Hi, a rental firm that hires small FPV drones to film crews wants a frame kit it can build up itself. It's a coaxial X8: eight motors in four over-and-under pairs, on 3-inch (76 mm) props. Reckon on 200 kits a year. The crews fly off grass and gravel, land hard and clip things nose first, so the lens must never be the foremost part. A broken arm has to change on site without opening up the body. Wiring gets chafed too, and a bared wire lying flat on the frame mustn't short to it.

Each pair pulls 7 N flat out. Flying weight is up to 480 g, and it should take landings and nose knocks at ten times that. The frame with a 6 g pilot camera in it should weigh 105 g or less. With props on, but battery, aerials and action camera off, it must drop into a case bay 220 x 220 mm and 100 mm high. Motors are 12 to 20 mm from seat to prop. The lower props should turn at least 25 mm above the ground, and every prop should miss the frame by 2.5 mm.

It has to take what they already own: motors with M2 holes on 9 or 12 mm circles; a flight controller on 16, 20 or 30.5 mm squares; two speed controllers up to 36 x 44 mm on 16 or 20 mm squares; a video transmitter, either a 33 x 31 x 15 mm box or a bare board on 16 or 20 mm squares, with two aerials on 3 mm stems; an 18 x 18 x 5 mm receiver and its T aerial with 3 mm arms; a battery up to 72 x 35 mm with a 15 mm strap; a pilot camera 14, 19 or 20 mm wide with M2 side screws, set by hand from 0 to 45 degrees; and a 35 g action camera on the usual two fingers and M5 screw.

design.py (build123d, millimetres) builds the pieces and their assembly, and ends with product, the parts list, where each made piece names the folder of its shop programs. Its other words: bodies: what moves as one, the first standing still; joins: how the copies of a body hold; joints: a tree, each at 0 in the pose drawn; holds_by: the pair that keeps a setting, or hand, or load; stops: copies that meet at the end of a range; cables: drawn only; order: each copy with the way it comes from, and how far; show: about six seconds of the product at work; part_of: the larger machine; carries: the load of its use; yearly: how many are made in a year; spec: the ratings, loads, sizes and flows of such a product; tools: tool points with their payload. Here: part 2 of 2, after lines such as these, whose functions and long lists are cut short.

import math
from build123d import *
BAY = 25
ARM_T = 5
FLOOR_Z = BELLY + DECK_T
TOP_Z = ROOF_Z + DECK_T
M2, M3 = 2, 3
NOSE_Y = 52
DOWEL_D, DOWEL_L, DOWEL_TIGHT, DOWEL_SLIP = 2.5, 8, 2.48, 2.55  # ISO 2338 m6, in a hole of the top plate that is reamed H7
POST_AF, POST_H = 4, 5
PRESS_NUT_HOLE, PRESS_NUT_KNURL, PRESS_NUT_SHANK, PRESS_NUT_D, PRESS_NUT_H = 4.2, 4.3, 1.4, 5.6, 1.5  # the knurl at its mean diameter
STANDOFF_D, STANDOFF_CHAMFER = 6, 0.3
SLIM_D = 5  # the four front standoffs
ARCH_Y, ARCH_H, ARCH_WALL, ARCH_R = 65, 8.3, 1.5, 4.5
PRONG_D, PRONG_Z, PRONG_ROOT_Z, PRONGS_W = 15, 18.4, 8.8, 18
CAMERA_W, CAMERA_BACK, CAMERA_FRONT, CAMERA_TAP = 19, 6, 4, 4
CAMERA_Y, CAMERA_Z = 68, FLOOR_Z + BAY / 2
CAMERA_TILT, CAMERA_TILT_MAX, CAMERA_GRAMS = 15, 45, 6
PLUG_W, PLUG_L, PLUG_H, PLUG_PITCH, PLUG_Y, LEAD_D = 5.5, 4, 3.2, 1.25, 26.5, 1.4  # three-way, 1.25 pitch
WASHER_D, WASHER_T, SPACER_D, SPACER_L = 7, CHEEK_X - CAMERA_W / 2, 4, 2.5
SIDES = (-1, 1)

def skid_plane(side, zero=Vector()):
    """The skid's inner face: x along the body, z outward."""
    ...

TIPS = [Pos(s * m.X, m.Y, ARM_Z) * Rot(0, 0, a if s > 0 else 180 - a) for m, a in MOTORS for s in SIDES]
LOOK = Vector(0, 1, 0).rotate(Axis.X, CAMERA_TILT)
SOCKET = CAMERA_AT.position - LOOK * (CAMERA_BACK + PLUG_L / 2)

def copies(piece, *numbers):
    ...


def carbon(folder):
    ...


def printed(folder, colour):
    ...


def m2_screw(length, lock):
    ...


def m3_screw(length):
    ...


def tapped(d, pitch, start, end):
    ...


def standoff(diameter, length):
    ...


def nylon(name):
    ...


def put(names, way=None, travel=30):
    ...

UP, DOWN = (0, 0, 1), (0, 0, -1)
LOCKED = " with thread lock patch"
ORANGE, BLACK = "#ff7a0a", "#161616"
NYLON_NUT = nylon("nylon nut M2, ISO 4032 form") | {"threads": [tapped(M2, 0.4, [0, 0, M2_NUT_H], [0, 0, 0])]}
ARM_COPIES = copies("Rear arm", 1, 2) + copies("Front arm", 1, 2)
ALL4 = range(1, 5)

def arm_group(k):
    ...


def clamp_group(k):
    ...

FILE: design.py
def skid_group(k, rear_block, front_block):
    out = skid_plane(SIDES[k - 1]).z_dir
    return {"group": f"skid {k}", "steps": [
        put(copies("Skid", k)), put([rear_block, front_block], -out), put(copies("Skid screw", k, k + 2), -out), put(copies("Skid nut", k, k + 2), out)]}


def camera_side(k, bracket):
    """Washer, cheek and spacer are laid against the camera's side, and the screw then goes through them into the camera."""
    out = (SIDES[k - 1], 0, 0)
    return [put([name], out) for name in (f"Camera washer-{k}", bracket, f"Camera spacer-{k}", f"Camera screw-{k}")]


product = {
    "name": "X8 coaxial 3-inch FPV frame kit",
    "yearly": 200,
    "part_of": "X8 coaxial octocopter",
    "pieces": {
        "Top plate": carbon("top_plate"),
        "Bottom plate": carbon("bottom_plate"),
        "Rear arm": carbon("rear_arm"),
        "Front arm": carbon("front_arm"),
        "Motor plate": carbon("motor_plate"),
        "Clamp plate": carbon("clamp_plate"),
        "Skid": {"folder": "skid", "material": "PP", "finish": f"{BLACK} plastic"},
        "Left skid block": {"folder": "left_skid_block", "material": "PA12", "finish": f"{BLACK} plastic"},
        "Right skid block": {"folder": "right_skid_block", "material": "PA12", "finish": f"{BLACK} plastic"},
        "Root standoff": standoff(STANDOFF_D, BAY - ARM_T),
        "End standoff": standoff(STANDOFF_D, BAY),
        "Front standoff": standoff(SLIM_D, BAY - ARM_T),
        "Nose standoff": standoff(SLIM_D, BAY),
        "Cage": printed("cage", ORANGE),
        "Aerial hanger": printed("aerial_hanger", ORANGE),
        "Aerial holder": printed("aerial_holder", ORANGE),
        "Tray": printed("tray", ORANGE),
        "Prong mount": printed("prong_mount", BLACK),
        "Left camera bracket": printed("left_camera_bracket", ORANGE),
        "Right camera bracket": printed("right_camera_bracket", ORANGE),
        "Tip screw": m2_screw(12, LOCKED),
        "Board screw": m2_screw(18, LOCKED),
        "Camera screw": m2_screw(8, " with nylon patch"),  # DIN 267-28: it can be reset for each tilt, and spares the ABS case
        "Camera washer": nylon(f"nylon washer M2, {WASHER_D} x {WASHER_T}"),
        "Camera spacer": nylon(f"nylon spacer M2, {SPACER_D} x {SPACER_L}"),
        "Root screw": m3_screw(12),
        "Clamp screw": m3_screw(10),
        "Tail screw": m3_screw(10),
        "Nose screw": m3_screw(10),
        "Block screw": m3_screw(8),
        "Belly screw": m3_screw(6),
        "Skid screw": m3_screw(8),
        "Skid nut": {"bought": "ISO4035 M3", "finish": "blackened steel"},
        "Prong nut": {"bought": "ISO4035 M5", "finish": "blackened steel"},
        "Root dowel": {"bought": f"ISO2338 {DOWEL_D}x{DOWEL_L}", "finish": "blackened steel"},
        "Stud nut": NYLON_NUT,
        "Board nut": NYLON_NUT,
        "Press nut": {"bought": "broaching nut M3 with knurled shank, for 1.5 mm laminate, hole 4.2", "material": "stainless steel 303",
                      "threads": [tapped(M3, 0.5, [0, 0, -PRESS_NUT_SHANK], [0, 0, PRESS_NUT_H])]},
        "Tip post": {"bought": "aluminium hexagon spacer M2x5, tapped through", "material": "aluminium 6061-T6", "finish": "#141414 anodised",
                     "threads": [tapped(M2, 0.4, [0, 0, POST_H], [0, 0, 0])]},
        "Damper": {"bought": "silicone board damper M2, 4.4 x 6", "material": "silicone", "finish": "black rubber"},
        "Lead plug": {"bought": "three-way plug, 1.25 pitch, on the camera's lead", "material": "PA6", "finish": "white plastic"},
        "Pilot camera": {"bought": "19 mm micro FPV camera 5 V 0.6 W, with brass M2 side inserts", "material": "ABS", "finish": "black plastic", "grams": CAMERA_GRAMS,
                         "threads": [tapped(M2, 0.4, [s * CAMERA_W / 2, 0, 0], [s * (CAMERA_W / 2 - CAMERA_TAP), 0, 0]) for s in SIDES]},
    },
    "bodies": {"frame": ["Bottom plate-1"], "camera": ["Pilot camera-1", *[f"Camera {part}-{k}" for part in ("screw", "washer", "spacer") for k in (1, 2)]]},
    "joins": [
        *[[f"Press nut-{n}", f"Clamp plate-{(n + 1) // 2}", "press"] for n in ALL4],
        *[[name, "Top plate-1", "press"] for name in copies("Root dowel", 1, 2)],
        ["Prong nut-1", "Prong mount-1", "press"],
        *[[ring, name, "press"] for ring in ("Cage-1", "Aerial hanger-1", "Aerial holder-1") for name in copies("End standoff", 1, 2)],
        *[["Cage-1", name, "press"] for name in copies("Root standoff", 1, 2)],
        ["Left camera bracket-1", "Nose standoff-1", "press"],
        ["Right camera bracket-1", "Nose standoff-2", "press"],
    ],
    # The eight rotor axes come with the buyer's motors, and the action camera's tilt with its own fingers: the kit has their seats only, and brings the M5 x 20 screw loose.
    # The pilot camera is the buyer's too; it is drawn fitted, with its lead, because the brackets make its hinge
    "joints": [{"name": "camera tilt", "type": "hinge", "on": "frame", "moves": "camera", "at": [0, CAMERA_Y, CAMERA_Z], "axis": [1, 0, 0],
                "range": [-CAMERA_TILT, CAMERA_TILT_MAX - CAMERA_TILT], "holds_by": ["Camera washer-2", "Right camera bracket-1"]}],
    "stops": [{"joint": "camera tilt", "at": end - CAMERA_TILT, "between": ["Pilot camera-1", "Right camera bracket-1"]} for end in (0, CAMERA_TILT_MAX)],
    # The kit is sold without motors, boards or battery, so it has no drive and no supply rail of its own.
    # The pilot camera takes 5 V, 0.12 A from the buyer's flight controller; its lead (5 V, ground, video) ends in a keyed plug at the board's place.
    "cables": [{"d": LEAD_D, "finish": "black rubber", "through": [
        ["camera", list(SOCKET), list(-LOOK)], ["frame", [0, NOSE_Y - 6, CAMERA_Z - 2], [0, -1, -0.2]], ["frame", [0, PLUG_Y + PLUG_L / 2, FLOOR_Z + PLUG_H / 2], [0, -1, 0]]]}],
    "order": [
        put(["Bottom plate-1"]),
        put(copies("Board screw", *ALL4), DOWN), put(copies("Stud nut", *ALL4), UP),
        put(copies("Damper", *ALL4), UP), put(copies("Damper", 5, 6, 7, 8), UP), put(copies("Board nut", *ALL4), UP),
        put(copies("End standoff", 1, 2) + copies("Nose standoff", 1, 2), UP), put(copies("Belly screw", *ALL4), DOWN),
        skid_group(1, "Right skid block-1", "Left skid block-2"), put(["@skid 1"], DOWN),
        skid_group(2, "Left skid block-1", "Right skid block-2"), put(["@skid 2"], DOWN),
        put(copies("Root standoff", 1, 2) + copies("Front standoff", 1, 2), UP), put(copies("Block screw", *ALL4), DOWN, 40),
        put(["Cage-1"], UP), put(["Aerial hanger-1"], UP, 40), put(["Aerial holder-1"], UP),
        {"group": "camera", "steps": [put(["Pilot camera-1"]), *camera_side(1, "Left camera bracket-1"), *camera_side(2, "Right camera bracket-1")]},
        put(["@camera"], UP), put(["Lead plug-1"], UP),
        *[arm_group(k) for k in range(4)], clamp_group(1), clamp_group(2),
        {"group": "upper deck", "steps": [
            put(["Top plate-1"]), put(copies("Root dowel", 1, 2), DOWN), *[put([f"@arm {k}"], DOWN) for k in ALL4], put(["@clamp 1"], DOWN), put(["@clamp 2"], DOWN),
            put(copies("Clamp screw", *ALL4), UP)]},
        put(["@upper deck"], UP, 40),
        put(copies("Root screw", *ALL4), UP),
        {"group": "mount", "steps": [put(["Prong mount-1"]), put(["Prong nut-1"], (1, 0, 0))]},
        put(["@mount"], UP), put(copies("Nose screw", 1, 2), UP),
        put(["Tray-1"], UP), put(copies("Tail screw", 1, 2), UP),
    ],
    "show": [{"move": {"camera tilt": -CAMERA_TILT}, "seconds": 1.5}, {"move": {"camera tilt": CAMERA_TILT_MAX - CAMERA_TILT}, "seconds": 2.5}, {"move": {"camera tilt": 0}, "seconds": 2}],
    "tools": [{"on": "Prong mount-1", "at": [0, ARCH_Y, TOP_Z + PRONG_Z], "payload_kg": 0.035}],
    "carries": [{"on": ["Top plate-1"], "newtons": 3.7}],
    "spec": {
        "grams": 99 + CAMERA_GRAMS,
        "mates": [["Motor plate-1", "PCD 9"], ["Motor plate-1", "PCD 12"], ["Top plate-1", "holes 30.5"], ["Top plate-1", "holes 20"], ["Bottom plate-1", "holes 16"]],
        "loads": [{"on": name, "newtons": 7, "way": list(UP), "at": list(tip.position)} for name, tip in zip(ARM_COPIES, TIPS)],  # full thrust of a coaxial pair
    },
}
